**Kick-off memo: long-reach handling robot**

System integrators and mid-sized factories buy from our catalogue. They want one floor-mounted six-axis handling robot arm that loads large machines and stacks heavy goods over several pallets, without a travel track. We expect to sell 150 a year, at a middle price: cost matters, but reliability sells the next one.

**Work**
- Payload 180 kg. Reach 3,444 mm, from the base's vertical axis to the wrist centre.
- Two-shift duty, at full stretch with full load only at the end of a move.
- Swing: a full half turn each way at the base, 130° at the shoulder, 210° at the elbow. Wrist roll 180° and tilt 110° each way.
- Speed: base 80°/s, shoulder and elbow 70°/s, roll and tilt 90°/s, tool 180°/s.
- Off-centre loads: 1,200 N m about roll and tilt, 800 N m about the tool axis.
- Repeatability ±0.1 mm.
- The wrist must enter openings 500 mm wide.
- Base and shoulder need hard stops behind the software limits.

**Surroundings**
- 0 to 45 °C. The arm is IP54. The wrist works near coolant and must be IP67.
- Tool face to ISO 9409-1-160-6-M10.
- The foot stands on a 600 mm square floor plate with M24 anchors.
- Supply is 400 V three-phase. The drives and controller sit in a separate cabinet.
- Customers need 26 signal cores and two 12 mm air lines carried from the base to the elbow.

**Our shop**
We are a robot builder with a machine shop and an assembly hall. At this volume we can't repay tooling that needs thousands of parts. The hall has one 2-tonne crane, so the complete arm may weigh at most 1,900 kg.

# The design

### What full stretch asks of the shoulder

The payload hangs 1,075 + 2,009 + 250 mm from the shoulder: 180 × 9.81 × 3.33 = 5.9 kN m. With the arm's own weight I estimate 17.9 kN m at worst. The shoulder therefore decides the layout, and every kilogram beyond the elbow counts.

### A serial arm, carried from one side

A parallel link would let the elbow's drive sit low. It would save about 142 kg × 9.81 × 1.075 m = 1.5 kN m at the shoulder. But a parallelogram locks when its links line up, before 180° of travel, and the elbow needs 210°. I put the elbow's drive at the elbow.

The lower arm could be a fork round the turret, with a second bearing and two bores to align. I hang it on one side instead, on the reducer's own bearing pair. The price is twist: about 710 kg beyond the elbow, 260 mm off the middle of the arm's waist, gives 1.8 kN m. A cored iron box with walls of about 27 mm takes that: even slit open by its window, it would see only 3 × 1.8 × 10⁶ / (800 × 27²) = 9 MPa.

### A gas balancer for the shoulder

The shoulder reducer is rated at 7 kN m and stands 17.5 kN m in starting and stopping. Without help, 17.9 kN m of weight alone overloads it.

A coil spring rising from 46 to 65 kN over the 124 mm stroke would store ½ × 65 kN × 0.42 m = 14 kJ. At 200 J/kg that is 70 kg of spring steel. A nitrogen plunger does the same at about 28 kg. Its Ø70 rod gives 12 N/mm² × 3,850 mm² = 46 kN at 120 bar. Compressed, it gives 65 kN on a 139 mm lever, or 9 kN m. Its pins line up with the shoulder when the arm is nearly upright, so it pushes back toward upright from either side.

That leaves 8.9 kN m at full stretch, and up to 11.1 kN m in poses where the balancer has less force and lever. The other 6.4 kN m of the reducer's peak brings the stretched arm (about 4,600 kg m²) to full speed in about a second.

### Six drives from three motors

All reducers are bought cycloidal units that include the joint's main bearing. A planetary box with 3 arcminutes of play would let the tool wander 0.00087 × 3,330 = 2.9 mm.

- **Base:** 7.5 kW, ratio 36 × 95/17 = 201. It gives 4.9 kN m rated and 12.25 kN m peak, both set by the reducer.
- **Shoulder:** 9 kW, ratio 219. Holding 11.1 kN m takes 51 N m of the motor's 57. Lifting, at 80 % efficiency, takes 63 N m, which is short-time use.
- **Elbow:** 7.5 kW, ratio 219. Holding an estimated 8.7 kN m takes 40 N m of 48. Lifting takes 50 N m.
- **Roll, tilt, tool:** 3 kW each, ratios 180, 181.5 and 81. They give 1,960, 1,600 and 927 N m rated.

The fastest motor, that of the tilt, turns 16.67 rpm × 181.5 = 3,025 rpm at 100°/s, under its 3,500 rpm limit.

The base motor's pinion teeth lie 153 mm below its flange. At the motor's own peak they could push with 119 / 0.0255 / cos 20° = 5.0 kN, too far out for the motor's own bearing. The pinion gets a 6012 bearing in the turret, just above the teeth.

### Getting the wrist through a 500 mm opening

Tilt and tool motors behind the elbow would need nested shafts and bevel gears over 1.7 m. Two 12.3 kg motors in the wrist cost only 0.7 kN m at the shoulder, so they go there.

In line behind its reducer, the tilt motor would end 396 mm from the centre plane and make the wrist 582 mm wide. I lay it crosswise, 298 mm behind the tilt axis, and drive by toothed belt. The wrist is then 186 + 229 = 415 mm wide over its covers. The tool motor sits in the tilt body, straight behind its reducer.

### Iron castings, and why not aluminium

The forearm tube is Ø216 with a 16 mm wall. Even the elbow's whole peak of 17.5 kN m gives only 17.5 × 10⁶ / 468,000 = 37 MPa, so stiffness governs. A solid aluminium bar of that diameter would still bend more: 70 GPa × 107 × 10⁶ mm⁴ against 169 GPa × 51 × 10⁶ mm⁴.

The seven large links are ductile iron, sand-cast with cores. Patterns pay back at 150 a year; permanent moulds don't. The process asks for draft, core mouths, and risers or chills at the heavy places. Only fits, seats and holes are machined. The oval wrist covers carry little and are cast aluminium.

Pins, sleeves and the tool flange are turned. Gears are hobbed from 16MnCr5 and hardened. Lids, plates and brackets are laser-cut, since none of these needs a die.

At the base reducer's carrier and at the other reducers' outputs, a pilot centres the joint and one diamond pin clocks it. A round dowel would locate the same distance twice. Screws carry the torque by friction: at the elbow 26 × 110 kN × 0.15 × 0.147 m = 63 kN m, against 17.5.

### A base stop that allows the full half turn

A fixed 24 mm stop meeting a Ø40 peg at 270 mm radius would end travel at 180° − asin(32/270) = 173°. I use a dog that the peg pushes aside by 24° against an ear. The turret then meets the stop at about 182° either way. The shoulder meets two polyurethane-faced buffers, each backed by a ledge of the turret's casting.

### Cables, air and coolant

The harness rises through an Ø80 sleeve in the base axis. A Ø35 conduit carries the outer motors' leads and the customer's lines past shoulder and elbow. The wrist leads pass an Ø52 sleeve and twist over some 0.9 m of sleeve and tube. A bulkhead with a sealed cable entry shuts the wrist off from the tube. The tool motor's leads coil in a cartridge and enter through the hollow trunnion.

### Assembly and service

Base, base reducer, turret, shoulder drive and lower arm go up in that order. Elbow and wrist are built on the bench and hoisted on. The balancer follows once the tool flange is on. It is charged only when both pins are in, and must be discharged before they come out. Whenever it is uncharged, the arm must hang from the crane or, while the one crane hoists other parts, rest on a trestle, as the shoulder's brake would have up to 17.9 kN m to hold. Covers and hatches open the belt and the wrist wiring. The tool motor comes out forward with its reducer.

### Check against the brief

Two things asked for below aren't in the model yet: stops that absorb a full-speed impact, and seals where the cables leave the turret and the conduit and enter the forearm. Both must be made before its release.

- **Payload:** 180 kg is met on peak torque. With the load's centre at the tool face, shoulder and elbow hold up to 11.1 and 8.7 kN m on reducers rated 7 for life. Every 100 mm farther out adds 0.18 kN m. Two-shift life depends on the mean over the cycle. That has to be worked out for typical cycles, with larger reducers if it exceeds 7 kN m, and then tested.
- **Reach:** met, 3,444.5 mm. The shoulder's travel ends 5° short of level, so links that add up to just 3,444 mm would reach only 365 + 1,071 + 2,004 = 3,440 mm. The forearm tube is 5 mm longer than that, which gives 365 + 1,070.9 + 2,008.6 = 3,444.5 mm.
- **Swing:** met. Base ±180°, shoulder 150°, elbow 235°, roll ±210°, tilt ±125°. The harness takes the base's half turn within about 0.2 m of sleeve, so its life is to be tested.
- **Speed:** 90, 82, 82, 100, 100 and 200°/s lie within the motors' speed limit. Lifting the worst load at 82°/s takes 11.1 kN m × 1.43 rad/s / 0.8 = 20 kW from the 9 kW shoulder motor, and in the same way 16 kW from the 7.5 kW elbow motor. The motors' torque curves must allow 63 and 50 N m at 3,000 rpm, or larger motors go in: to be tested.
- **Off-centre loads:** met by the drives, with 1,600 N m at the weaker of roll and tilt, and 927 N m at the tool. The belt's pull of about 830 N at peak and the tilting moment on the reducers' bearings are to be tested.
- **Repeatability:** to be tested.
- **Wrist width:** met, 415 mm.
- **Hard stops:** missed. The base stop isn't shown to hold even the drive's peak torque. 12.25 kN m at 270 mm pushes the peg with 45 kN, 43 mm below its bored Ø32 spigot, which then sees 45,000 × 43 / 3,100 = 620 MPa. The notch at its root comes on top, and 42CrMo4 yields at about 750 MPa. Only 18 mm long, the spigot would also press on its iron socket with 6 × 45,000 × 52 / (32 × 18²) = 1,350 MPa, far more than iron bears, so the peg needs a thicker and longer spigot. Nor is the stop sized for a full-speed impact. About the base's axis, 365 mm behind the shoulder's, the stretched arm has at least 4,600 + 2 × 0.365 × 17,900 / 9.81 = 5,900 kg m². Such an impact brings ½ × 5,900 × 1.57² = 7.3 kJ, which 12.25 kN m stops in 34°, not in the 2° behind the software limit. The base stop must be redesigned to absorb this before the peg slips past the dog. At the shoulder an impact brings ½ × 4,600 × 1.43² = 4.7 kJ. Even without the arm's weight, 17.5 kN m takes 15° to stop that, or 61 mm at a buffer only 40 mm thick. The buffers must be redesigned too, and both stops are then to be tested. The drive's own peak the shoulder stop does hold: 17.5 kN m at 227 mm pushes a buffer sideways with 77 kN. Its two M10 screws alone would see 77,000 / (2 × 58) = 660 MPa of shear, beyond the shear yield of class 12.9, about 620 MPa. So the casting has a ledge 0.2 mm behind each buffer, which the buffer reaches before its screws touch the sides of their holes. The ledge's root, 44 mm wide and 45 mm thick, sees 77,000 × 20 / (44 × 45² / 6) = 104 MPa. At the front buffer the stretched arm's 8.9 kN m push the same way, which makes 104 × (17.5 + 8.9) / 17.5 = 157 MPa. Ductile iron, which yields at about 250 MPa even in soft grades, bears that too. The other axes have only software limits.
- **IP54 and IP67:** IP54 is missed. The turret's openings for the conduit, the base motor's leads and the shoulder motor's leads are unsealed, and the base sleeve leads on from there to the connector box. All three need flat rims in the casting for covers with split cable entries, and the conduit's upper end a seal round its lines. The rear end of the roll drive's sleeve is open as well, and needs a cover with a split cable entry on the elbow to keep water out of the forearm tube. The base lid, bare metal on metal, goes on with flange sealant. IP67 at the wrist is to be tested.
- **0 to 45 °C:** to be tested. The enclosed wrist motors may warm their castings by 35 K. At 45 °C that makes 80 °C, which burns a hand: the wrist carries hot-surface signs on both oval covers, and the manual has it cool before anyone touches it. A hot balancer after a fast stroke may reach 230 bar, or 88 kN. Eye bearings rated 90 kN would leave a thin margin; I want at least 1.5 × 88 = 132 kN. Those chosen, 90 mm across, are rated 140 kN, in eyes that still clear the fork.
- **Tool face:** met. Screws, pilot, pin and the Ø200 rim follow ISO 9409-1-160-6-M10.
- **Foot:** met, 516 mm square with eight M24 anchors. The connector box overhangs the floor plate at the rear.
- **Supply and customer lines:** met, 400 V, 26 cores and two 12 mm air lines.
- **Mass:** met, 1,670 kg.
- **Tooling:** met, only patterns, jigs and simple cutting dies for gaskets.
- **Price:** not costed. Castings, bought units and shop hours must be priced before release.

One casting risk remains: the forearm tube may hide a shrinkage void, so first castings should be cut open.

design.py (build123d, millimetres) builds the pieces and their assembly, and ends with product, the parts list, where each made piece names the folder of its shop programs. Its other words: bodies: what moves as one, the first standing still; joins: how the copies of a body hold; joints: a tree, each at 0 in the pose drawn; stops: copies that meet at the end of a range; loops: pins that close a linkage; couples: gears, screws, belts and cables; followers: pushed along until they touch; cables: drawn only; order: each copy with the way it comes from, and how far; show: about six seconds of the product at work; stands: false if it is held, hung or bolted down; mounted: what a wall, door or bench holds; pushed: stays until it is moved on; yearly: how many are made in a year; spec: the ratings, loads, sizes and flows of such a product; drives: what moves each axis; tools: tool points with their payload. Part 1 of 5:

FILE: design.py
"""Six-axis handling robot, 180 kg at 3,444 mm. x is forward, z up; the lower arm is on the -y side."""

import functools
import math
from bisect import bisect
from collections import namedtuple
from itertools import accumulate

from build123d import *


# ---------------------------------------------------------------- axes and pose
J2_X, J2_Z = 365, 715
ARM_LENGTH = 1075
FOREARM_OFFSET = 225
FOREARM_LENGTH = 1996
FLANGE_REACH = 250
LEAN, RISE = 15.5, 20  # the lower arm back from upright, the forearm above level

ARM = Pos(J2_X, 0, J2_Z) * Rot(0, -LEAN, 0)  # z along the lower arm
FORE = ARM * Pos(0, 0, ARM_LENGTH) * Rot(0, LEAN - RISE, 0) * Pos(0, 0, FOREARM_OFFSET)  # x along J4
WRIST = FORE * Pos(FOREARM_LENGTH, 0, 0)  # at the wrist centre

PLAY = 0.04  # on the diameter of a pin or small pilot, off the shaft
PILOT_PLAY = 0.0005  # of the diameter of a large pilot
LEAD = 1  # lead-in of bores and spigots
GASKET, GASKET_GAP = 1, 0.85  # as cut and as squeezed
# Ribs, bosses and pads meet the castings' walls without the pattern's small fillets

# ---------------------------------------------------------------- motors: square, body, cap, pilot, bolt circle, shaft
Motor = namedtuple("Motor", "side length cap_d cap_length pilot_d bolt_r screw flange shaft_d shaft_length key end_screw")
MOTOR_LARGE = Motor(176, 280, 90, 56, 114.3, 100, 12, 18, 35, 79, (10, 8, 40), 8)
MOTOR_LONG = MOTOR_LARGE._replace(length=340)  # J2; the shorter one drives J1 and J3
MOTOR_WRIST = Motor(130, 182, 80, 42, 110, 72.5, 8, 12, 22, 55, (6, 6, 20), 8)
MOTOR_PILOT, MOTOR_COLLAR, BRAKE_LENGTH = 4, 6, 45

# ---------------------------------------------------------------- base
FOOT_HALF, FOOT_UNDER, FOOT_TOP, PAD_TOP, PAD_SIZE = 257, 6, 31, 42, 122
ANCHOR_FAR, ANCHOR_NEAR = 231, 183
DOME = [(244, FOOT_TOP), (211, 140), (172, 205)]
BASE_TOP, BASE_ROOF, BASE_WALLS, BASE_BORE_R = 228, 32, (45, 38, 20), 75
BASE_LID_R, BASE_LID_BOLT_R, BASE_LID_THICK = 240, 228, 2
BOX_REAR, BOX_FRONT, BOX_HALF, BOX_TOP, BOX_WALL = -421, -268, 235, 209, 16
BOX_CEILING, BOX_PAD_X, BOX_PAD_Y = BOX_TOP - 20, (-400, -330), 196
TUNNEL_HALF, TUNNEL_TOP = 112, 155
DOG_X, DOG_SEAT, DOG_TOP, DOG_HUB_R, DOG_LENGTH, DOG_WIDTH, DOG_THICK = -366, 262, 300, 26, 114, 24, 18
DOG_PIN_D, DOG_PIN_SEAT, DOG_SWING = 24, 20, 24
PLATE_THICK = 4

# ---------------------------------------------------------------- J1
RING_R, RING_UNDER, RING_TOP, RING_NOTCH_TOP, RING_PILOT_R, RING_BOLT_R = 233, 245, 334, 290, 200, 217
J1_CARRIER_BOLT_R, J1_BOLTS = 135, 18
Gears = namedtuple("Gears", "module pinion wheel width bore_r bolt_r screw web rim_r")
J1_GEARS = Gears(3, 17, 95, 30, 55, 67, 8, 18, 124)
J1_GEAR_Z, J1_REDUCER_RATIO = 372, 36
J1_MOTOR_ANGLE, J1_MOTOR_Z = 153, 540
PINION_BEARING, PINION_BEARING_FROM, PINION_BEARING_FLOAT = (60, 95, 18), 92, 1  # below the motor's flange; seats k5 and H7
PINION_BEARING_TO = PINION_BEARING_FROM + PINION_BEARING[2]
J1_SLEEVE_R, J1_SLEEVE_BORE_R, J1_SLEEVE_TOP = 45, 40, 444

# ---------------------------------------------------------------- turret; rows: x, y from and to, z from and to, fullness
DECK, DECK_UNDER, TABLE_R = 425, 408, (238, 254)
TURRET_WALL, SPUR_WALL = 34, 26
TURRET_ROWS = [(-200, -118, 112, 385, 500, 3), (-130, -140, 178, 380, 585, 3), (-55, -138, 205, 375, 655, 3), (20, -118, 216, 370, 710, 3.4),
               (105, -92, 212, 362, 764, 3.6), (175, -74, 198, 355, 816, 3.6), (245, -62, 174, 352, 868, 3.6), (307, -54, 162, 378, 896, 3.6),
               (365, -44, 153, 418, 905, 3.4), (420, -20, 146, 456, 892, 3), (478, 45, 136, 512, 850, 2.6)]
SPUR_ROWS = [(-246, -160, -121, 480, 652, 5), (-190, -164, -100, 400, 660, 4), (-120, -160, -68, 390, 662, 3.4), (-50, -146, -28, 390, 676, 3),
             (20, -108, 22, 400, 698, 2.8), (90, -70, 70, 420, 722, 2.6)]
SHOULDER_R, SHOULDER_END_R = 208, 182
CONDUIT_HOLE, LEAD_HOLE = (-34, 506), (70, 520)
PEG_X, PEG_D, PEG_END, PEG_SPIGOT_D, PEG_SPIGOT = 270, 40, 263, 32, 18
HORN_X, HORN_Z, HORN_R, HORN_CHEEKS = -261, 601, 64, ((-325, -277), (-163, -118))
HORN_FOOT, HORN_HEEL, HORN_TOE = 383, -222, 4
LIFT_PAD_X, LIFT_PAD_Y, LIFT_PAD_Z, LIFT_PAD_WIDTH, LIFT_PAD_THICK = (-180, 99), (-350, 270), 393, 104, 34
BUFFER_R, BUFFER_ANGLES, BUFFER_SIZE, BUFFER_Y = 235, (177.5, -63.5), (46, 40, 42), -23
LEDGE_HEIGHT, LEDGE_GAP = 34, 0.2  # behind each buffer; the gap is less than the play of its screws

# ---------------------------------------------------------------- J2 and J3 share their reducer; heights from its output face
RV_OUTPUT_R, RV_NOSE_R, RV_FLANGE_R, RV_BODY_R = 160, 170, 197, 165
RV_FLANGE_FROM, RV_SEAT, RV_END, RV_MOTOR_FACE = 70, 120, 180, 238  # the end inside the casting
RV_OUTPUT_BOLT_R, RV_CASE_BOLT_R, RV_CASE_BOLTS, RV_DOWEL_R = 147, 182, 36, 136
RV_OUTPUT_ANGLES = [side + 12 * k for side in (90, 270) for k in range(-6, 7)]
RV_RATIO = 219
J2_FACE_Y, J3_FACE_Y = -80, -190

# ---------------------------------------------------------------- lower arm; stations: height, rear edge, front edge
ARM_EDGES = [(200, -140, 235), (300, -111, 227), (400, -99, 213), (500, -101, 196), (600, -111, 178), (700, -127, 164), (800, -148, 157),
             (900, -167, 160), (1000, -178, 173)]
ARM_LUG_EDGE = [(-86, 305), (-52, 218), (-8, 135), (38, 52)]
ARM_CORE_FOOT = [(-75, 365), (150, 165)]  # the core ends bluntly on both sides of the crotch
ARM_EYE_R, ARM_WALL, ARM_FLOOR, ARM_PILOT, ARM_PARTING = 180, 27, 36, 10, -215
ARM_INNER = [(215, J2_FACE_Y + ARM_PILOT), (300, -86), (400, -132), (500, -165), (600, -178), (700, J3_FACE_Y + ARM_PILOT)]
ARM_OUTER = [(430, -350), (600, -345), (850, -319), (1075, -283), (1290, -244)]
ARM_FORK, ARM_CROTCH, ARM_CROTCH_SLOPE = (-302, -122), 310, 29
ARM_RECESS_R, ARM_RIM_Y = 164, -148
LUG_RADIUS, LUG_ANGLE, LUG_R = 144, 7, 69
STOP_RIB_R, STOP_RIB_ANGLES, STOP_RIB_Y = (212, 243), (28, 106), -25
WINDOW_AT, WINDOW_SIZE = (79, 345), (135, 92)
ARM_PAD_AT, ARM_PAD_Y, ARM_PAD_PITCH = (27, 603), -352, 100

# ---------------------------------------------------------------- balancer; lengths from its rear pin
BALANCER_Y, BALANCER_GAP = -220, 90
PIN_D, PIN_LENGTH, PIN_HEAD_D, PIN_HEAD, PIN_BOLT_R = 40, 215, 62, 5, 25.5
EYE_R, EYE_WIDTH, EYE_BEARING = 57, 56, (PIN_D, 90, 38)
BARREL_D, BARREL_BORE, BARREL_FROM, BARREL_TO, BARREL_THREAD = 100, 80, 125, 490, 85
ROD_D, GLAND_HEAD, GLAND_LENGTH, PISTON_LENGTH = 70, 15, 85, 28
GUARD_D, GUARD_BORE, GUARD_LENGTH = 110, 104, 300
BALANCER_OUT, CHARGE_BAR, PEAK_BAR = 4, 120, 230  # stroke left as drawn; nitrogen at full length, and warm after a fast full stroke

# ---------------------------------------------------------------- elbow housing; rows: x, y from and to, z from and to, fullness
ELBOW_R, ELBOW_FAR, ELBOW_WALL = 200, 92, 26
DRUM_R, DRUM_REAR, DRUM_FRONT, DRUM_WALL = 170, 262, 437, 24
ELBOW_ROWS = [(-215, -30, 84, -330, 90, 3.5), (-150, -42, 95, -344, 116, 3.5), (-85, -56, 106, -355, 137, 3.4),
              (-20, -72, 116, -363, 151, 3.3), (45, -92, 126, -366, 159, 3.1),
              (105, -116, 138, -358, 163, 3), (155, -135, 148, -330, 164, 2.8), (195, -148, 155, -276, 165, 2.55), (235, -157, 161, -224, 165, 2.35),
              (280, -163, 165, -194, 166, 2.15), (326, -166, 166, -179, 166, 2.05), (372, -166, 166, -171, 166, 2), (420, -166, 166, -167, 166, 2)]
ELBOW_FIN = [(DRUM_REAR, 18), (90, 46), (-10, 40), (-100, -12), (-168, -96), (-196, -190)]
ELBOW_NEAR_FIN = [(DRUM_REAR, 16), (150, 14), (60, 0), (-30, -34), (-100, -90)]
ELBOW_FIN_BLEND, ELBOW_NEAR_FIN_BLEND, ELBOW_TROUGH_BLEND = 60, 8, 24  # into the drum, behind and under the J4 motor
ELBOW_BROWS = [[(217, 98), (229, 76), (252, 66), (238, 56), (218, 48)], [(218, 41), (238, 37), (246, 22), (232, 10), (218, 6)]]  # radius and angle about J3
J4_GEARS = Gears(2, 22, 110, 22, 36, 47, 6, 12, 96)
J4_MOTOR_ANGLE, J4_GEAR_X, J4_REDUCER_RATIO = 47, 317, 36
J4_BODY_R, J4_CASE_BOLT_R, J4_CASE_BOLTS, J4_CASE_LENGTH, J4_OUTPUT_FACE = 145, 158, 18, 56, 98
J4_SLEEVE_R, J4_SLEEVE_BORE_R = 30, 26
POST_X, POST_Y, POST_TOP = (298, 396), (-36, 58), 220

# ---------------------------------------------------------------- forearm tube
TUBE_FROM, TUBE_TO = DRUM_FRONT + J4_OUTPUT_FACE, 1215
TUBE_LENGTH = TUBE_TO - TUBE_FROM
TUBE_R, TUBE_WALL, TUBE_FLANGE, TUBE_REAR_R, TUBE_FRONT_R = 108, 16, 25, 146, 149
TUBE_REAR_BOLT_R, TUBE_FRONT_BOLT_R, TUBE_BOLTS = 131, 134, 12
TUBE_REAR_PILOT_R, TUBE_FRONT_PILOT_R, TUBE_PILOT, TUBE_RIB_R, TUBE_RIBS = 90, 104, 8, 133, 6
BULKHEAD_R, BULKHEAD_BOLT_R, BULKHEAD_THICK, BULKHEAD_ROOM, ENTRY_D, LEAD_SPACING = 103.5, 98, 3, 8, 50, 20

# ---------------------------------------------------------------- wrist; x from the wrist centre
WRIST_FROM = TUBE_TO - FOREARM_LENGTH
WRIST_WALL = 13
NECK = [(WRIST_FROM + TUBE_FLANGE, 116), (-680, 105), (-590, 98), (-500, 104), (-420, 113), (-298, 119)]  # x, radius
WEDGE = [(-735, 97, 20), (-405, 151, 88)]  # x, half width, half height
OVAL_FRONT_R, OVAL_REAR_R, OVAL_CENTRES, OVAL_RIM, OVAL_SCREW_INSET = 136, 120, 298, 23, 14
CHEEK_INNER, CHEEK_NEAR, CHEEK_FAR, COVER_DEPTH, COVER_WALL = 108, -153, 196, 32, 5
HATCH = [(-562, 30), (-456, 40)]  # x and half spacing of its screws
HATCH_BOSS_R, HATCH_BOSS = 8, 18
J5_FACE_Y, J5_SEAT_Y, J5_MOTOR_Y = 97, 130, 150
J5_OUTPUT_R, J5_BODY_R, J5_FLANGE_R, J5_OUTPUT_BOLT_R, J5_CASE_BOLT_R, J5_REDUCER_RATIO = 70, 91, 109, 56, 100, 121
BELT_PITCH, BELT_WIDTH, BELT_Y, PULLEY_TEETH, PULLEY_WIDTH = 8, 20, 183, (26, 39), 24  # HTD 8M
TILT_BEARING, TILT_BEARING_Y, TRUNNION_BOLT_R, TRUNNION_BORE_R = (70, 110, 20), -118, 27, 18
TILT_R, TILT_REAR, TILT_FRONT, TILT_BORE_R, TILT_NEAR_Y = 103, -122, 165, 88, -96
TILT_SEAL, TRUNNION_PILOT, TRUNNION_GAP = (80, 100, 7), 7, 0.5
J6_CASE_BOLT_R, J6_CASE_BOLTS, J6_MOTOR_FACE, J6_OUTPUT_FACE, J6_OUTPUT_BOLT_R, J6_RATIO = 96, 16, -53, 51, 65, 81
FLANGE_R, FLANGE_PILOT_R, FLANGE_BOLT_R, FLANGE_SEAT_R = 100, 50, 80, 40  # ISO 9409-1-160-6-M10

# ---------------------------------------------------------------- conduit and its clamps
CONDUIT_D, SADDLE_PITCH, SADDLE_THICK, CLAMP_THICK, CLAMP_SPACING = 35, 58, 2.5, 6, 30
CLAMP_SCREWS = [(-25, -42), (25, -42)]
BRACKET_Y, BRACKET_Z, BRACKET_SPACING = -303, 467, 70
RECESS_POST_Y, ELBOW_CLAMP_X, ELBOW_CLAMP_R, ELBOW_CLAMP_ANGLE = -248, 350, 176, 33


# ================================================================ sketches, lofts and holes
UP = (Align.CENTER, Align.CENTER, Align.MIN)
DOWN = (Align.CENTER, Align.CENTER, Align.MAX)


def polar(radius, angle):
    return radius * math.cos(math.radians(angle)), radius * math.sin(math.radians(angle))


def along_x(x, y=0, z=0, way=1):
    return Plane((x, y, z), x_dir=(0, 0, 1), z_dir=(way, 0, 0))


def along_y(y, x=0, z=0, way=-1):
    """With way = -1 a sketch on this plane reads as x, z."""
    return Plane((x, y, z), x_dir=(1, 0, 0), z_dir=(0, way, 0))


def along_z(z, x=0, y=0, way=1):
    return Plane((x, y, z), x_dir=(1, 0, 0), z_dir=(0, 0, way))


def corners(points, closed=True):
    """Each corner as one point; with a third number, rounded to that radius (three points) or, if negative, chamfered (two)."""
    out = []
    for k, point in enumerate(points):
        here, size = Vector(*point[:2]), point[2] if len(point) > 2 else 0
        if not size or not closed and k in (0, len(points) - 1):
            out.append([here])
            continue
        back, on = ((Vector(*points[i % len(points)][:2]) - here).normalized() for i in (k - 1, k + 1))
        half = math.radians(back.get_angle(on)) / 2
        leg = size / math.tan(half) if size > 0 else -size
        crown = [here + (back + on).normalized() * (size / math.sin(half) - size)] if size > 0 else []
        out.append([here + back * leg, *crown, here + on * leg])
    return out


def outline(points, plane=Plane.XY):
    """A face inside straight lines between corners."""
    turns, edges = corners(points), []
    for turn, after in zip(turns, turns[1:] + turns[:1]):
        if len(turn) > 1:
            edges.append(Edge.make_three_point_arc(*turn) if len(turn) == 3 else Edge.make_line(*turn))
        if (after[0] - turn[-1]).length > 1e-6:
            edges.append(Edge.make_line(turn[-1], after[0]))
    return plane * Face(Wire(edges))


def rounded_box(x0, x1, y0, y1, radius, plane=Plane.XY):
    return outline([(x0, y0, radius), (x1, y0, radius), (x1, y1, radius), (x0, y1, radius)], plane)


def disc(radius, plane=Plane.XY):
    return Face(Wire.make_circle(radius, plane))


def two_circles(first, first_r, second, second_r, plane=Plane.XY):
    """The face that a band round two circles encloses."""
    a, b = Vector(*first), Vector(*second)
    way = (b - a).normalized()
    angle = math.degrees(math.acos((first_r - second_r) / (b - a).length))
    left, right = way.rotate(Axis.Z, angle), way.rotate(Axis.Z, -angle)
    return plane * Face(Wire([
        Edge.make_three_point_arc(a + left * first_r, a - way * first_r, a + right * first_r), Edge.make_line(a + right * first_r, b + right * second_r),
        Edge.make_three_point_arc(b + right * second_r, b + way * second_r, b + left * second_r), Edge.make_line(b + left * second_r, a + left * first_r)]))


def turned(profile, plane=Plane.XY, mode=Mode.ADD):
    """Feature: corners (radius, height) revolved about the plane's normal."""
    half = Plane(plane.origin, x_dir=plane.x_dir, z_dir=-plane.y_dir)
    revolve(outline(profile, half), Axis(plane.origin, plane.z_dir), mode=mode)


def tube(inner, outer, start, end, plane=Plane.XY, mode=Mode.ADD):
    """Feature: a ring, or with inner = 0 a cylinder."""
    turned([(inner, start), (outer, start), (outer, end), (inner, end)], plane, mode)


def seat(radius, depth, plane):
    """Feature: a bore below the plane, with its lead-in."""
    turned([(0, 0), (radius + LEAD, 0), (radius, -LEAD), (radius, -depth), (0, -depth)], plane, Mode.SUBTRACT)


SPIGOT_CORD = 2.5


def pilot(radius):
    return radius - max(PLAY, round(2 * radius * PILOT_PLAY, 2)) / 2


def sealed_mouth(radius):
    """Radius and depth: the mouth of a bore, with a rebate for an O-ring round the spigot."""
    wide, deep = radius + 1.36 * SPIGOT_CORD, 0.78 * SPIGOT_CORD
    return [(wide, 0), (wide, deep), (radius + 0.5, deep), (radius, deep + 0.5)]


def sealed_seat(radius, plane):
    """Feature: that mouth, below the plane."""
    mouth = [(r, -depth) for r, depth in sealed_mouth(radius)]
    turned([(0, 0), *mouth, (0, mouth[-1][1])], plane, Mode.SUBTRACT)


def pushed(face, way, mode=Mode.ADD, taper=0):
    """Feature: a face extruded by a vector, narrowing by the taper."""
    way = Vector(way)
    if taper:
        end = face.outer_wire().offset_2d(-way.length * math.tan(math.radians(taper)), kind=Kind.INTERSECTION)
        loft([face, Pos(way) * Face(end)], ruled=True, mode=mode)
    else:
        extrude(face, way.length, way.normalized(), mode=mode)


def section(x, y0, y1, z0, z1, fullness):
    """The outline across x, as a near and a far half; fullness 2 is an ellipse, 6 nearly a rectangle."""
    bulge, halves = lambda v: math.copysign(abs(v) ** (2 / fullness), v), []
    for side in (1, -1):
        turns = [k * math.pi / 200 for k in range(201)]
        fine = [Vector(x, (y0 + y1 + side * (y1 - y0) * bulge(math.sin(t) if 0 < t < math.pi else 0)) / 2, (z0 + z1 - side * (z1 - z0) * bulge(math.cos(t))) / 2)
                for t in turns]
        run = [0, *accumulate((b - a).length for a, b in zip(fine, fine[1:]))]
        steps = [(bisect(run, s := run[-1] * k / 10) - 1, s) for k in range(1, 10)]
        points = [fine[0], *(fine[i] + (fine[i + 1] - fine[i]) * ((s - run[i]) / (run[i + 1] - run[i])) for i, s in steps), fine[-1]]
        halves.append(Edge.make_spline(points, [Vector(0, way * side * run[-1] / 10, 0) for way in (1, -1)], parameters=list(range(11)), scale=False))
    return Wire(halves)


def body(rows, wall=0):
    """A smooth solid along x through rows; with wall, the room inside it."""
    if wall:
        near = [(rows[max(k - 1, 0)], rows[min(k + 1, len(rows) - 1)]) for k in range(len(rows))]
        inward = [[wall * math.hypot(1, (b[i] - a[i]) / (b[0] - a[0])) * (1 if i % 2 else -1) for i in range(1, 5)] for a, b in near]
        rows = [(r[0], *(v + d for v, d in zip(r[1:5], step)), r[5]) for r, step in zip(rows, inward)]
    return Solid.make_loft([section(*row) for row in rows])


Holes = namedtuple("Holes", "kind size depth places")  # kind: tap, drill, ream or sink (flat counterbore); a place's z points out of the face
CLEAR = {3: 3.4, 4: 4.5, 5: 5.5, 6: 6.6, 8: 9, 10: 11, 12: 13.5, 16: 17.5, 24: 25}
SINK = {5: 10, 6: 11, 8: 15, 10: 18, 12: 20}
PITCH = {3: 0.5, 4: 0.7, 5: 0.8, 6: 1, 8: 1.25, 10: 1.5, 12: 1.75, 16: 2, 24: 3}


def spots(plane, points):
    return [plane.location * Pos(*point) for point in points]


def bolt_circle(plane, radius, count, first=0):
    return spots(plane, [polar(radius, first + 360 * k / count) for k in range(count)])


def drilled(patterns):
    """Feature: patterns of holes."""
    for holes in patterns.values():
        with Locations(*holes.places):
            Cylinder(holes.size / 2, holes.depth, align=DOWN, mode=Mode.SUBTRACT)


def drill_points(holes):
    """Feature: the cone that the drill leaves under a reamed hole."""
    radius = holes.size / 2 - 0.16
    for place in holes.places:
        turned([(0, 0), (radius, 0), (radius, -0.5), (0, -0.5 - 0.6 * radius)], Plane(place).offset(-holes.depth), Mode.SUBTRACT)


def threads(patterns):
    """The tapped holes among the patterns, as a bought unit lists them."""
    return [{"male": False, "d": h.size, "pitch": PITCH[h.size], "from": list(p.position), "to": list((p * Pos(0, 0, -h.depth)).position)}
            for h in patterns.values() if h.kind == "tap" for p in h.places]


def centres(gears):
    return gears.module * (gears.pinion + gears.wheel) / 2


# ================================================================ places that follow from the sizes
J1_MOTOR_X, J1_MOTOR_Y = polar(centres(J1_GEARS), J1_MOTOR_ANGLE)
J4_MOTOR_Z, J4_MOTOR_Y = polar(centres(J4_GEARS), -J4_MOTOR_ANGLE)
LUG_X, LUG_Z = polar(LUG_RADIUS, LUG_ANGLE)
J1_MOTOR = along_z(J1_MOTOR_Z, J1_MOTOR_X, J1_MOTOR_Y)
J2_REDUCER = along_y(J2_FACE_Y, J2_X, J2_Z, 1)  # on the turret
J3_REDUCER = along_y(J3_FACE_Y, 0, -FOREARM_OFFSET, 1)  # on the elbow housing
J2_OUTPUT = Plane(along_y(J2_FACE_Y, way=1).location * Rot(0, 0, -LUG_ANGLE))  # on the lower arm
J3_OUTPUT = along_y(J3_FACE_Y, 0, ARM_LENGTH, 1)
J4_MOTOR = along_x(DRUM_REAR, J4_MOTOR_Y, J4_MOTOR_Z, -1)
J4_REDUCER = along_x(DRUM_FRONT)
J5_REDUCER = along_y(J5_FACE_Y, way=1)
J5_MOTOR = along_y(J5_MOTOR_Y, -OVAL_CENTRES)
J6_REDUCER = along_x(TILT_FRONT)


def flipped(plane, height=0):
    """The plane moved along its normal, and looking the other way."""
    return Plane(plane.origin + plane.z_dir * height, x_dir=plane.x_dir, z_dir=-plane.z_dir)


def motor_screws(plane, motor):
    return bolt_circle(plane, motor.bolt_r, 4, 45)


# ================================================================ base
PLATE_FACE = Plane((BOX_REAR, 0, (BOX_TOP + FOOT_UNDER) / 2), x_dir=(0, -1, 0), z_dir=(-1, 0, 0))
PLATE_SIZE = (2 * BOX_HALF - 6, BOX_TOP - FOOT_UNDER - 4)
PLATE_SCREWS = [(x, y) for x in (-223, -75, 75, 223) for y in (-91, 91)] + [(-223, 0), (223, 0)]
QUARTERS = [(1, 1), (-1, 1), (-1, -1), (1, -1)]
BASE_UNDER, BASE_EARTH, GREASE_PORT = along_z(FOOT_UNDER, way=-1), along_x(BOX_FRONT - 18, -140, 70, -1), along_z(BASE_TOP, 0, -103)
BASE_LID_SCREWS = [polar(BASE_LID_BOLT_R, 22.5 + 45 * k) for k in range(8)]
BASE_HOLES = {
    "anchors": Holes("drill", CLEAR[24], PAD_TOP, spots(along_z(PAD_TOP), [(i * x, j * y) for i, j in QUARTERS
                                                                           for x, y in ((ANCHOR_FAR, ANCHOR_NEAR), (ANCHOR_NEAR, ANCHOR_FAR))])),
    "floor dowels": Holes("ream", 16, PAD_TOP, spots(along_z(PAD_TOP), [(i * (ANCHOR_FAR - 4), j * (ANCHOR_FAR - 4)) for i, j in QUARTERS])),
    "carrier": Holes("drill", CLEAR[16], BASE_ROOF, bolt_circle(along_z(BASE_TOP), J1_CARRIER_BOLT_R, J1_BOLTS)),
    "dowel": Holes("ream", 12, 16, spots(along_z(BASE_TOP), [(100, 0)])),
    "plate": Holes("tap", 6, 14, spots(PLATE_FACE, PLATE_SCREWS)),
    "dog pin": Holes("ream", DOG_PIN_D, DOG_PIN_SEAT + 3, spots(along_z(DOG_SEAT), [(DOG_X, 0)])),
    "dog screw": Holes("tap", 8, 28, spots(along_z(DOG_SEAT - DOG_PIN_SEAT - 3), [(DOG_X, 0)])),
    "grease plug": Holes("tap", 12, 16, [along_y(-176, 0, 211).location]),
    "grease way": Holes("drill", 8, 78, [along_y(-176, 0, 211).location]),
    "grease riser": Holes("drill", 8, 17, [GREASE_PORT.location]),
    "lid": Holes("tap", 5, 10, spots(BASE_UNDER, BASE_LID_SCREWS)),
    "earth": Holes("tap", 6, 11, [BASE_EARTH.location]),
}


def dome(insets, foot, top):
    """Feature: the base's dome, from the foot to the top."""
    (r0, z0), (r1, z1), (r2, z2) = [(r - inset, z - inset / 2) for (r, z), inset in zip(DOME, insets)]
    with BuildSketch(Plane.XZ) as half:
        with BuildLine():
            Polyline((r2, z2), (r2 - 1, top), (0, top), (0, foot), (r0 + (z0 - foot) * 0.03, foot), (r0, z0))
            ThreePointArc((r0, z0), (r1, z1), (r2, z2))
        make_face()
    revolve(half.sketch, Axis.Z)


@functools.cache
def base_outside(stock=0):
    with BuildPart() as box:
        pushed(outline([(BOX_REAR - 20, -BOX_HALF), (BOX_FRONT, -BOX_HALF, 55), (BOX_FRONT, BOX_HALF, 55), (BOX_REAR - 20, BOX_HALF)], along_z(FOOT_UNDER)),
               (0, 0, BOX_TOP - FOOT_UNDER), taper=1)
        fillet([e for e in box.edges().group_by(Axis.Z)[-1] if e.center().X > BOX_REAR], 9)
        split(bisect_by=along_x(BOX_REAR - stock), keep=Keep.TOP)
    with BuildPart() as base:
        dome((0, 0, 0), FOOT_UNDER, BASE_TOP + stock)
        pushed(outline([(-TUNNEL_HALF, FOOT_UNDER), (TUNNEL_HALF, FOOT_UNDER), (TUNNEL_HALF - 4, TUNNEL_TOP, 45), (4 - TUNNEL_HALF, TUNNEL_TOP, 45)], Plane.YZ),
               (BOX_FRONT - 30, 0, 0))
        fillet([e for e in base.edges(Select.NEW) if e.center().Z > 10], 14)
        add(box.part)
        fillet([e for e in base.edges(Select.NEW) if e.center().Z > 10], 8)
        pushed(outline([(i * FOOT_HALF, j * FOOT_HALF, -26) for i, j in QUARTERS], along_z(FOOT_UNDER)), (0, 0, FOOT_TOP - FOOT_UNDER), taper=1.5)
        pushed(rounded_box(BOX_FRONT - 40, -FOOT_HALF + 30, -205, 205, 5, along_z(FOOT_UNDER)), (0, 0, FOOT_TOP - FOOT_UNDER), taper=1.5)
        for i, j in QUARTERS:
            edge, inner = FOOT_HALF + 1, FOOT_HALF - PAD_SIZE
            pad = [(i * edge, j * edge, -26), (i * inner, j * edge, 8), (i * inner, j * (edge - 45), 8), (i * (edge - 45), j * inner, 8), (i * edge, j * inner, 8)]
            pushed(outline(pad, along_z(FOOT_UNDER)), (0, 0, PAD_TOP - FOOT_UNDER), taper=1.5)
            pushed(outline(pad, along_z(FOOT_UNDER)), (0, 0, -FOOT_UNDER - stock), taper=1.5)
        # tower of the swinging stop, with an ear on each side of the dog
        pushed(outline([(-396, -52, 14), (-290, -100, 14), (-290, 100, 14), (-396, 52, 14)], along_z(BOX_TOP - 2)), (0, 0, DOG_SEAT - 6 - BOX_TOP + 2), taper=4)
        turned([(0, DOG_SEAT - 8), (DOG_HUB_R - 1, DOG_SEAT - 8), (DOG_HUB_R - 2, DOG_SEAT + stock), (0, DOG_SEAT + stock)], along_z(0, DOG_X))
        for side in (1, -1):
            flank = lambda x: side * ((x - DOG_X) * math.tan(math.radians(DOG_SWING)) + DOG_WIDTH / 2 / math.cos(math.radians(DOG_SWING)))
            ear = [(-335, flank(-335), 3), (-297, flank(-297), 3), (-297, side * 86, 6), (-335, side * 68, 6)]
            pushed(outline(ear, along_z(DOG_TOP)), (0, 0, DOG_SEAT - 8 - DOG_TOP), taper=-1)
            pushed(rounded_box(*BOX_PAD_X, side * BOX_PAD_Y - 14, side * BOX_PAD_Y + 14, 8, along_z(BOX_TOP - 2)), (0, 0, 12), taper=8)
        pushed(outline([(-15, 160), (15, 160), (13, 224, 10), (-13, 224, 10)], along_y(-176)), (0, 20, 0))
    return base.part


@functools.cache
def base_room(stock=0):
    """The cored room under the dome and in the connector box, running on through its three mouths."""
    with BuildPart() as room:
        dome(BASE_WALLS, -40, BASE_TOP - BASE_ROOF + 4)
        tube(J1_CARRIER_BOLT_R - 15, 160, BASE_TOP - BASE_ROOF, BASE_TOP, mode=Mode.SUBTRACT)
        tube(J1_CARRIER_BOLT_R - 15, J1_CARRIER_BOLT_R + 15, BASE_TOP - BASE_ROOF - stock, BASE_TOP, mode=Mode.SUBTRACT)
        tube(0, BASE_BORE_R - stock, 150, BASE_TOP + 30)
        pushed(rounded_box(BOX_WALL - TUNNEL_HALF, TUNNEL_HALF - BOX_WALL - 3, FOOT_TOP - 4, TUNNEL_TOP - BOX_WALL, 26, Plane.YZ), (BOX_FRONT - 40, 0, 0))
        pushed(outline([(BOX_REAR - 30, -BOX_HALF + 24), (BOX_FRONT - 18, -BOX_HALF + 24, 36), (BOX_FRONT - 18, BOX_HALF - 24, 36), (BOX_REAR - 30, BOX_HALF - 24)],
                       along_z(FOOT_UNDER + 20)), (0, 0, BOX_CEILING - FOOT_UNDER - 20))
    return room.part


def make_base():
    with BuildPart() as base:
        add(base_outside())
        add(base_room(), mode=Mode.SUBTRACT)
        seat(BASE_BORE_R, 2, along_z(BASE_TOP))
        drilled(BASE_HOLES)
        drill_points(BASE_HOLES["dog pin"])
    return base.part


# ================================================================ the barrel that carries a J2 or J3 drive
def barrel_holes(reducer):
    return {
        "case": Holes("tap", 12, 24, bolt_circle(flipped(reducer, RV_SEAT), RV_CASE_BOLT_R, RV_CASE_BOLTS, 5)),
        "motor": Holes("tap", 12, 20, motor_screws(reducer.offset(RV_MOTOR_FACE), MOTOR_LARGE)),
        "grease": Holes("tap", 12, 18, bolt_circle(reducer.offset(RV_MOTOR_FACE - 2), 146, 4, 45)),
    }


def barrel_inside(reducer, stock):
    """Features: the reducer's seat and grease chamber, and the motor's recess behind their end wall."""
    turned([(0, -150), (RV_FLANGE_R + 9, -150), (RV_FLANGE_R + 7, RV_SEAT + 5), (RV_FLANGE_R, RV_SEAT + 5), (RV_FLANGE_R, RV_SEAT - stock),
            (RV_BODY_R - stock, RV_SEAT - stock), (RV_BODY_R - stock, RV_SEAT + 24), (RV_BODY_R + 3, RV_SEAT + 24), (RV_BODY_R + 3, RV_MOTOR_FACE - 20, 8),
            (126, RV_MOTOR_FACE - 20), (116, RV_MOTOR_FACE - 34, 6), (84, RV_MOTOR_FACE - 34, 6), (74, RV_MOTOR_FACE - 20),  # keeps the motor's holes blind
            (MOTOR_LARGE.pilot_d / 2 - stock, RV_MOTOR_FACE - 20), (MOTOR_LARGE.pilot_d / 2 - stock, RV_MOTOR_FACE + stock), (118, RV_MOTOR_FACE + stock),
            (118, RV_MOTOR_FACE - 2), (176, RV_MOTOR_FACE - 2, 10), (182, RV_MOTOR_FACE + 160), (0, RV_MOTOR_FACE + 160)], reducer, Mode.SUBTRACT)


def barrel_lead_ins(reducer):
    seat(RV_BODY_R, 2, flipped(reducer, RV_SEAT))
    seat(MOTOR_LARGE.pilot_d / 2, 2, reducer.offset(RV_MOTOR_FACE))


# ================================================================ turret
J1_SEAL = (2 * J1_SLEEVE_R, 110, 12)
HORN_FACE = along_y(HORN_CHEEKS[0][0], HORN_X, HORN_Z)
LIFT_PAD_TOP = LIFT_PAD_Z + LIFT_PAD_THICK / 2
BUFFERS = [Plane(along_y(BUFFER_Y, J2_X, J2_Z).location * Rot(0, 0, angle) * Pos(BUFFER_R, 0)) for angle in BUFFER_ANGLES]
BUFFER_SCREWS = [(-11, 0), (11, 0)]
PEG_FACE, PEG_SOCKET = along_z(RING_TOP, PEG_X, way=-1), PEG_SPIGOT + 3
BRACKET_SCREWS = [(LIFT_PAD_X[1] + x, BRACKET_Y + 36) for x in (-30, 30)]
TURRET_HOLES = {
    **barrel_holes(J2_REDUCER),
    "ring": Holes("tap", 16, 28, bolt_circle(along_z(RING_TOP, way=-1), RING_BOLT_R, J1_BOLTS, 10)),
    "J1 motor": Holes("tap", 12, 20, motor_screws(J1_MOTOR, MOTOR_LARGE)),
    "J1 grease": Holes("tap", 12, DECK - DECK_UNDER, spots(along_z(DECK), [(85, -158)])),
    "peg screw": Holes("tap", 12, 26, [PEG_FACE.offset(-PEG_SOCKET).location]),
    "pin screws": Holes("tap", 5, 12, bolt_circle(HORN_FACE, PIN_BOLT_R, 2)),
    "horn": Holes("tap", 6, 10, spots(HORN_FACE, [polar(48, angle) for angle in (75, 130, 160)])),
    "lift pads": Holes("tap", 12, 22, [p for y, way in zip(LIFT_PAD_Y, (-1, 1)) for x in LIFT_PAD_X
                                       for p in spots(along_y(y, x, LIFT_PAD_Z, way), [(-35, 0), (0, 0), (35, 0)])]),
    "eye bolts": Holes("tap", 12, LIFT_PAD_THICK, spots(along_z(LIFT_PAD_TOP), [(x + step, LIFT_PAD_Y[1] - 16) for x in LIFT_PAD_X for step in (-17.5, 17.5)])),
    "bracket": Holes("tap", 8, LIFT_PAD_THICK + 14, spots(along_z(LIFT_PAD_TOP), BRACKET_SCREWS)),
    "buffers": Holes("tap", 10, 18, [p for plane in BUFFERS for p in spots(plane, BUFFER_SCREWS)]),
}


def shoulder_dish(grow):
    """Feature: the dish in which the lower arm and its stop rib swing."""
    turned([(0, -200), (640, -200), (640, -92 + grow), (246 + grow / 2, 62 + grow, 70), (RV_FLANGE_R, RV_SEAT + 8 + grow), (0, RV_SEAT + 8 + grow)],
           J2_REDUCER, Mode.SUBTRACT)


def shoulder_barrel(inset, mode):
    end = RV_MOTOR_FACE - 2
    turned([(0, RV_SEAT - 6 - 10 * inset), (SHOULDER_R - inset, RV_SEAT - 6 - 10 * inset), (SHOULDER_R - inset, RV_SEAT + 30, 60),
            (SHOULDER_END_R - inset / 2, end + 10 * inset, 14), (0, end + 10 * inset)], J2_REDUCER, mode)


def horn_cheek(near, far):
    """From the foot, up round the pin and down again."""
    pin, toe, heel = Vector(HORN_X, HORN_Z), Vector(HORN_TOE, HORN_FOOT), Vector(HORN_HEEL, HORN_FOOT)
    touching = lambda foot, way: pin + (foot - pin).normalized().rotate(Axis.Z, way * math.degrees(math.acos(HORN_R / (foot - pin).length))) * HORN_R
    with BuildPart() as cheek:
        with BuildSketch(along_y(near)):
            with BuildLine():
                crown = ThreePointArc(touching(toe, 1), (HORN_X, HORN_Z + HORN_R), touching(heel, -1))
                Polyline(crown @ 1, heel, toe, crown @ 0)
            make_face()
        extrude(amount=far - near, dir=(0, 1, 0))
        fillet([e for e in cheek.edges() if e.center().Z > HORN_FOOT + 1 and abs(e.tangent_at().Y) < 0.01], 7)
    return cheek.part


@functools.cache
def turret_casting(stock=0):
    with BuildPart() as room:
        add(body(TURRET_ROWS[1:-1], TURRET_WALL))
        add(body(SPUR_ROWS[2:], SPUR_WALL))
        shoulder_dish(TURRET_WALL)
        shoulder_barrel(12, Mode.SUBTRACT)
        turned([(0, 300), (TABLE_R[1] - 4, 300), (TABLE_R[1] - 4, DECK - 1), (70, DECK - 1), (66, J1_SLEEVE_TOP - 4), (0, J1_SLEEVE_TOP - 4)], mode=Mode.SUBTRACT)
        tube(0, 90, -200, 100, J1_MOTOR, Mode.SUBTRACT)
        tube(0, 34, 300, 400, along_z(0, PEG_X), Mode.SUBTRACT)
    with BuildPart() as hump:
        add(body(TURRET_ROWS))
        add(body(SPUR_ROWS))
        shoulder_dish(0)
        pushed(two_circles((J1_MOTOR_X - 40, J1_MOTOR_Y), 128, (-40, J1_MOTOR_Y + 4), 78, along_z(J1_MOTOR_Z - 28)), (0, 0, 400), Mode.SUBTRACT)
    with BuildPart() as horn:
        (outer, near), (far, _) = HORN_CHEEKS
        pushed(outline([(HORN_HEEL + 4, HORN_FOOT + 2, 6), (HORN_TOE - 18, HORN_FOOT + 2), (-40, DECK - 6), (-195, DECK - 6, 30), (-262, 580), (-303, 565)],
                       along_y(near - 10)), (0, far - near + 20, 0))
        pushed(two_circles((BALANCER_Y, 560), (far - near) / 2, (BALANCER_Y, 700), (far - near) / 2, Plane.YZ.offset(-320)), (110, 0, 0), Mode.SUBTRACT)
        for cheek in HORN_CHEEKS:
            add(horn_cheek(*cheek))
        for way in (1, -1):
            tube(0, 46, BALANCER_GAP / 2, 62, along_y(BALANCER_Y, HORN_X, HORN_Z, way))
        for x in (-200, -105, -28):
            pushed(outline([(outer + 7, HORN_FOOT + 8), (outer + 7, HORN_FOOT - 2), (-math.sqrt(226 ** 2 - x ** 2), RING_TOP + 5),
                            (-80, RING_TOP + 5), (-80, HORN_FOOT + 8)], Plane.YZ.offset(x - 11)), (22, 0, 0))
    with BuildPart() as turret:
        add(hump.part)
        shoulder_barrel(0, Mode.ADD)
        turned([(0, RING_TOP - stock), (RING_R, RING_TOP - stock), (RING_R, RING_TOP + 2), (TABLE_R[0], RING_TOP + 2), (TABLE_R[1], DECK, 14), (0, DECK)])
        turned([(0, RING_TOP + 3), (74, RING_TOP + 3, 6), (103, 440, 60), (92, 496, 30), (102, J1_MOTOR_Z - 22), (0, J1_MOTOR_Z - 22)],
               along_z(0, J1_MOTOR_X, J1_MOTOR_Y))
        turned([(0, RV_MOTOR_FACE - 10), (118, RV_MOTOR_FACE - 10), (118, RV_MOTOR_FACE + stock), (0, RV_MOTOR_FACE + stock)], J2_REDUCER)
        turned([(0, RING_TOP - stock), (33, RING_TOP - stock), (38, 423, 12), (0, 423)], along_z(0, PEG_X))
        add(horn.part)
        for x in LIFT_PAD_X:
            for y in LIFT_PAD_Y:
                pad = lambda y, sag: rounded_box(-LIFT_PAD_WIDTH / 2, LIFT_PAD_WIDTH / 2, -LIFT_PAD_THICK / 2 - sag,
                                                 LIFT_PAD_THICK / 2, 6, along_y(y, x, LIFT_PAD_Z))
                loft([pad(y, 0), pad(y * 0.9, 0), pad(math.copysign(40 if x < 0 else 160, y), 36)], ruled=True)
        for plane, root, side in zip(BUFFERS, ((-10, 0, -110), (-16, -62, -95)), (1, -1)):
            loft([rounded_box(-27, 25, -23, 23, 9, plane), rounded_box(-36, 36, -42, 42, 26, Plane(plane.location * Pos(*root)))])
            # the ledge that takes the buffer's push off its screws
            front = BUFFER_SIZE[1] / 2 + LEDGE_GAP - stock
            ledge = lambda height, back: rounded_box(-23, 21, *sorted((side * front, side * back)), 4, plane.offset(height))
            foot = Plane(plane.location * Pos(root[0], root[1] + side * 28, root[2] + 12))
            loft([ledge(LEDGE_HEIGHT, 52), ledge(-3, 66), rounded_box(-30, 30, -40, 40, 20, foot)], ruled=True)
        add(room.part, mode=Mode.SUBTRACT)
        pushed(rounded_box(-89, 89, -89, 89, 14, J1_MOTOR.offset(-30)), (0, 0, 30 + stock))
        barrel_inside(J2_REDUCER, stock)
        # J1 gear chamber, the seat of the sleeve's seal, and the pinion's well with a funnel into its bearing's seat
        turned([(0, 300), (RING_PILOT_R - stock, 300), (RING_PILOT_R - stock, RING_TOP + 26),
                (RING_PILOT_R + 3, RING_TOP + 26), (RING_PILOT_R + 3, DECK_UNDER, 8), (J1_SEAL[1] / 2 - stock, DECK_UNDER),
                (J1_SEAL[1] / 2 - stock, DECK_UNDER + J1_SEAL[2] - stock),
                (J1_SLEEVE_R + 3, DECK_UNDER + J1_SEAL[2] - stock), (J1_SLEEVE_R + 3, J1_SLEEVE_TOP + 10), (0, J1_SLEEVE_TOP + 10)], mode=Mode.SUBTRACT)
        seat_r, mouth, floor = PINION_BEARING[1] / 2, -PINION_BEARING_FROM, -PINION_BEARING_TO - PINION_BEARING_FLOAT
        turned([(0, -150), (seat_r - 5, -150), (seat_r - 5, floor), (seat_r - stock, floor), (seat_r - stock, mouth - stock), (seat_r + 4, mouth + 4),
                (76, mouth + 12, 10), (76, -30, 10), (MOTOR_LARGE.pilot_d / 2, -22), (MOTOR_LARGE.pilot_d / 2 - stock, -19),
                (MOTOR_LARGE.pilot_d / 2 - stock, 10), (0, 10)], J1_MOTOR, Mode.SUBTRACT)
        tube(0, 42, 20, 190, along_y(0, *CONDUIT_HOLE), Mode.SUBTRACT)  # way of the conduit
        tube(0, 36, 130, 260, along_y(0, *LEAD_HOLE, 1), Mode.SUBTRACT)  # way of the J2 motor's leads
    return turret.part


def make_turret():
    with BuildPart() as turret:
        add(turret_casting())
        barrel_lead_ins(J2_REDUCER)
        seat(RING_PILOT_R, 2, along_z(RING_TOP, way=-1))
        seat(J1_SEAL[1] / 2, 2, along_z(DECK_UNDER, way=-1))
        seat(MOTOR_LARGE.pilot_d / 2, 2, J1_MOTOR)
        seat(PIN_D / 2, PIN_LENGTH, HORN_FACE)
        seat(PEG_SPIGOT_D / 2, PEG_SOCKET, PEG_FACE)
        drilled(TURRET_HOLES)
    return turret.part


# ================================================================ lower arm
LUG_FACE = along_y(ARM_OUTER[0][1], LUG_X, LUG_Z)
ARM_CLAMP = Plane(along_y(ARM_OUTER[0][1], 66, 238).location * Rot(0, 0, -3))
RECESS_CLAMP = along_y(RECESS_POST_Y, 0, ARM_LENGTH - 146)
J2_FLOOR, J3_FLOOR = flipped(J2_OUTPUT, -ARM_FLOOR), flipped(J3_OUTPUT, -ARM_FLOOR)
ARM_DOWELS = [place for output in (J2_OUTPUT, J3_OUTPUT) for place in spots(output, [(-RV_DOWEL_R, 0)])]
OUTPUT_SCREWS = [polar(RV_OUTPUT_BOLT_R, angle) for angle in RV_OUTPUT_ANGLES]
ARM_HOLES = {
    "J2": Holes("drill", CLEAR[16], ARM_FLOOR, spots(J2_FLOOR, OUTPUT_SCREWS)),
    "J3": Holes("drill", CLEAR[16], ARM_FLOOR, spots(J3_FLOOR, OUTPUT_SCREWS)),
    "dowels": Holes("ream", 12, 16, ARM_DOWELS),
    "jacking": Holes("tap", 8, ARM_FLOOR, spots(J2_FLOOR, [polar(100, angle) for angle in (165, 225, 285)]) + bolt_circle(J3_FLOOR, 100, 3, 90)),
    "pin screws": Holes("tap", 5, 12, bolt_circle(LUG_FACE, PIN_BOLT_R, 2)),
    "pad": Holes("tap", 8, 14, bolt_circle(along_y(ARM_PAD_Y, *ARM_PAD_AT), ARM_PAD_PITCH / 2, 2)),
    "clamps": Holes("tap", 6, 13, spots(ARM_CLAMP, CLAMP_SCREWS) + spots(RECESS_CLAMP, CLAMP_SCREWS)),
}

def arm_side(y, inset, lug=False):
    """The arm seen along its joints' axes: round the shoulder or, on the outer side, round the balancer's lug."""
    eye = [(x, ARM_LENGTH + z) for x, z in (polar(ARM_EYE_R, angle) for angle in range(0, 181, 20))]
    upper = [(229, 100)] + [(front, z) for z, _, front in ARM_EDGES] + eye + [(rear, z) for z, rear, _ in ARM_EDGES[:1:-1]]
    shoulder = [(rear, z) for z, rear, _ in ARM_EDGES[1::-1]] + [polar(SHOULDER_R, angle) for angle in range(145, 366, 20)]
    lugged = ARM_LUG_EDGE + [(LUG_X + x, LUG_Z + z) for x, z in (polar(LUG_R, angle) for angle in range(212, 349, 17))]
    points = [Vector(*p) for p in upper + (lugged if lug else shoulder)]
    steps = lambda loop: [0, *accumulate((b - a).length for a, b in zip(loop, loop[1:] + loop[:1]))]
    true = Edge.make_spline(points, periodic=True, parameters=steps(points))
    normals = [true.tangent_at(p).rotate(Axis.Z, 90) for p in points]
    drawn = Edge.make_spline([p + n * inset for p, n in zip(points, normals)], periodic=True, parameters=steps(points))
    return along_y(y) * Wire([drawn])


def arm_front(inset):
    """The arm seen from the front, pushed right across it."""
    inner, outer = [(y - inset, z) for z, y in ARM_INNER], [(y + inset, z) for z, y in ARM_OUTER]
    with BuildPart() as slab:
        with BuildSketch(Plane.YZ):
            with BuildLine():
                Spline(*inner, tangents=((0, 1), (0, 1)))
                Spline(*outer, tangents=((0, 1), (0.18, 1)))
                Polyline(inner[0], (inner[0][0], -260), (outer[0][0], -260), outer[0])
                Polyline(inner[-1], (inner[-1][0], outer[-1][1]), outer[-1])
            make_face()
        extrude(amount=300, both=True)
    return slab.part


def fork_gap(grow):
    """The arched gap in which the balancer swings; its crown falls toward the front."""
    near, far = ARM_FORK[0] - grow, ARM_FORK[1] + grow
    crown, spring = ARM_CROTCH + grow, ARM_CROTCH - 135
    with BuildPart() as gap:
        with BuildSketch(Plane.YZ, mode=Mode.PRIVATE) as arch:
            with BuildLine():
                Spline((near, spring), ((near + far) / 2, crown), (far, spring), tangents=((0, 1), (0, -1)), tangent_scalars=(1.3, 1.3))
                Polyline((near, spring), (near, -450), (far, -450), (far, spring))
            make_face()
        slope = Vector(1, 0, -math.tan(math.radians(ARM_CROTCH_SLOPE)))
        pushed(Pos(slope * -280) * arch.sketch.face(), slope * 560)
    return gap.part


def arm_half(face_y, lug):
    """One side of the parting, drafted, with the edge of its face rounded."""
    with BuildPart() as half:
        add(Solid.make_loft([arm_side(ARM_PARTING, 0, lug), arm_side(face_y, abs(face_y - ARM_PARTING) * math.tan(math.radians(1)), lug)], ruled=True))
        add(arm_front(0), mode=Mode.INTERSECT)
        wall = max(half.faces().filter_by(GeomType.BSPLINE), key=lambda f: f.bounding_box().size.Z)
        fillet([e for e in wall.edges() if e.length > 1 and abs(e.bounding_box().center().Y - ARM_PARTING) > 1 and abs(e.tangent_at().Y) < 0.9], 11 if lug else 8)
    return half.part


@functools.cache
def arm_outside(stock=0):
    with BuildPart() as arm:
        add(arm_half(-40, False))
        add(arm_half(-370, True))
        add(fork_gap(0), mode=Mode.SUBTRACT)
        turned([(ARM_RECESS_R + 1, -ARM_FLOOR), (ARM_RECESS_R + 3, ARM_RIM_Y - J2_FACE_Y, 4),
                (SHOULDER_R - 8, ARM_RIM_Y - J2_FACE_Y, 9), (SHOULDER_R - 4, -ARM_FLOOR)], J2_OUTPUT)
        tube(0, ARM_RECESS_R + 1.5, -ARM_FLOOR - 10, -ARM_FLOOR, J2_OUTPUT, Mode.SUBTRACT)
        inner_boss, outer_boss = along_y(BALANCER_Y, LUG_X, LUG_Z, 1), along_y(BALANCER_Y, LUG_X, LUG_Z)
        turned([(0, BALANCER_GAP / 2), (31, BALANCER_GAP / 2, 3), (32, J2_FACE_Y - ARM_FLOOR - BALANCER_Y + 2),
                (0, J2_FACE_Y - ARM_FLOOR - BALANCER_Y + 2)], inner_boss)
        turned([(0, BALANCER_GAP / 2), (36, BALANCER_GAP / 2, 4), (50, BALANCER_Y - ARM_FORK[0] + 2), (0, BALANCER_Y - ARM_FORK[0] + 2)], outer_boss)
        # stop rib for the two buffers
        (r0, r1), (first, last) = STOP_RIB_R, STOP_RIB_ANGLES
        rib = Plane(along_y(0).location * Rot(0, 0, first))
        revolve(outline([(r0 + 1, -STOP_RIB_Y - stock), (r1 - 1, -STOP_RIB_Y - stock), (r1, 80), (r0, 80)], Plane(rib.origin, x_dir=rib.x_dir, z_dir=-rib.y_dir)),
                Axis((0, 0, 0), (0, -1, 0)), last - first)
        half = ARM_PAD_PITCH / 2 + 46
        pushed(outline([(half, 0, 12), (0, 27, 30), (-half, 0, 12), (0, -27, 30)], along_y(ARM_PAD_Y, *ARM_PAD_AT)), (0, 14, 0), taper=-10)
    return arm.part


@functools.cache
def arm_room(stock=0):
    """The cored room, running on through the elbow recess and the window."""
    with BuildPart() as room:
        pushed(Face(arm_side(-370, ARM_WALL + 2)), (0, 330, 0))
        add(arm_front(ARM_WALL - 2), mode=Mode.INTERSECT)
        add(fork_gap(ARM_WALL + 2), mode=Mode.SUBTRACT)
        (rear, front), top = ARM_CORE_FOOT, ARM_LENGTH - 90
        pushed(outline([(-300, top), (-300, rear[1]), rear, (*front, 60), (300, front[1]), (300, top)], along_y(-400)), (0, 400, 0), Mode.INTERSECT)
        pushed(two_circles((0, ARM_LENGTH), ARM_RECESS_R, (0, ARM_LENGTH - 112), 112, along_y(J3_FACE_Y - ARM_FLOOR + 4)), (0, -150, 0))
        turned([(0, -ARM_FLOOR), (ARM_RECESS_R + 3, -ARM_FLOOR), (ARM_RECESS_R + 8, 20), (0, 20)], J3_OUTPUT, Mode.SUBTRACT)
        tube(RV_OUTPUT_BOLT_R - 14, RV_OUTPUT_BOLT_R + 14, -ARM_FLOOR - stock, -ARM_FLOOR + 1, J3_OUTPUT, Mode.SUBTRACT)
        pushed(rounded_box(-38, 38, -56, -26, 8, RECESS_CLAMP), (0, 60, 0), Mode.SUBTRACT)
        with BuildSketch(along_y(-385, *WINDOW_AT)):
            SlotOverall(*WINDOW_SIZE, rotation=87)
        extrude(amount=-75)
    return room.part


def arm_casting(stock=0):
    with BuildPart() as arm:
        add(arm_outside(stock))
        add(arm_room(stock), mode=Mode.SUBTRACT)
        for output in (J2_OUTPUT, J3_OUTPUT):
            turned([(0, -3), (RV_OUTPUT_R - 36, -3), (RV_OUTPUT_R - 36, stock), (RV_OUTPUT_R - stock, stock),
                    (RV_OUTPUT_R - stock, ARM_PILOT + 1), (0, ARM_PILOT + 1)], output, Mode.SUBTRACT)
    return arm.part


def make_lower_arm():
    with BuildPart() as arm:
        add(arm_casting())
        for output in (J2_OUTPUT, J3_OUTPUT):
            seat(RV_OUTPUT_R, 2, output.offset(ARM_PILOT))
        seat(PIN_D / 2, PIN_LENGTH + 3, LUG_FACE)
        drilled(ARM_HOLES)
    return arm.part


# ================================================================ elbow housing
J4_SEAL = (2 * J4_SLEEVE_R, 75, 8)
DRUM_BACK = along_x(DRUM_REAR, way=-1)
DRUM_INSIDE = DRUM_REAR + DRUM_WALL
ELBOW_CLAMP = Plane(Pos(ELBOW_CLAMP_X, 0, 0) * Rot(ELBOW_CLAMP_ANGLE, 0, 0) * Pos(0, 0, ELBOW_CLAMP_R))
USER_BRACKET_SCREWS = [(76, 70), (106, 70)]  # z, y
ELBOW_PADS = [Plane(Pos(0, 0, -FOREARM_OFFSET) * Rot(0, angle, 0) * Pos(0, 45, ELBOW_R + 13)) for angle in (-76, -105)]
ELBOW_HOLES = {
    **barrel_holes(J3_REDUCER),
    "J4 case": Holes("tap", 10, 24, bolt_circle(J4_REDUCER, J4_CASE_BOLT_R, J4_CASE_BOLTS, 10)),
    "J4 motor": Holes("tap", 8, 16, motor_screws(J4_MOTOR, MOTOR_WRIST)),
    "J4 grease": Holes("tap", 12, DRUM_WALL, spots(DRUM_BACK, [(128, 8), (12, 62)])),
    "bracket": Holes("tap", 8, DRUM_WALL, spots(DRUM_BACK, USER_BRACKET_SCREWS)),
    "posts": Holes("tap", 10, 18, spots(along_z(POST_TOP), [(x, y) for x in POST_X for y in POST_Y])),
    "clamp": Holes("tap", 6, 13, spots(ELBOW_CLAMP, CLAMP_SCREWS)),
    "pads": Holes("tap", 8, 14, [p for plane in ELBOW_PADS for p in spots(plane, [(0, -24), (0, 24)])]),
}


def fin_outline(edge, blend, y):
    """All that lies under the edge of one of the two fins behind the drum."""
    with BuildSketch(along_y(y)) as under:
        with BuildLine():
            Spline(*edge)
            Polyline(edge[-1], (0, -FOREARM_OFFSET - 60), (DRUM_FRONT + 20, -460), (DRUM_FRONT + 20, 250), (DRUM_REAR + 2, 250), edge[0])
        make_face()
        fillet(under.vertices().sort_by_distance(edge[0])[0], blend)
    return under.sketch.face()


def elbow_dish(grow):
    """Feature: the hollow flank round the reducer's flange."""
    turned([(0, -150), (400, -150), (400, grow - 14), (262, 46 + grow, 200), (RV_FLANGE_R + 5 + grow / 2, RV_SEAT - 12 + grow), (0, RV_SEAT - 12 + grow)],
           J3_REDUCER, Mode.SUBTRACT)
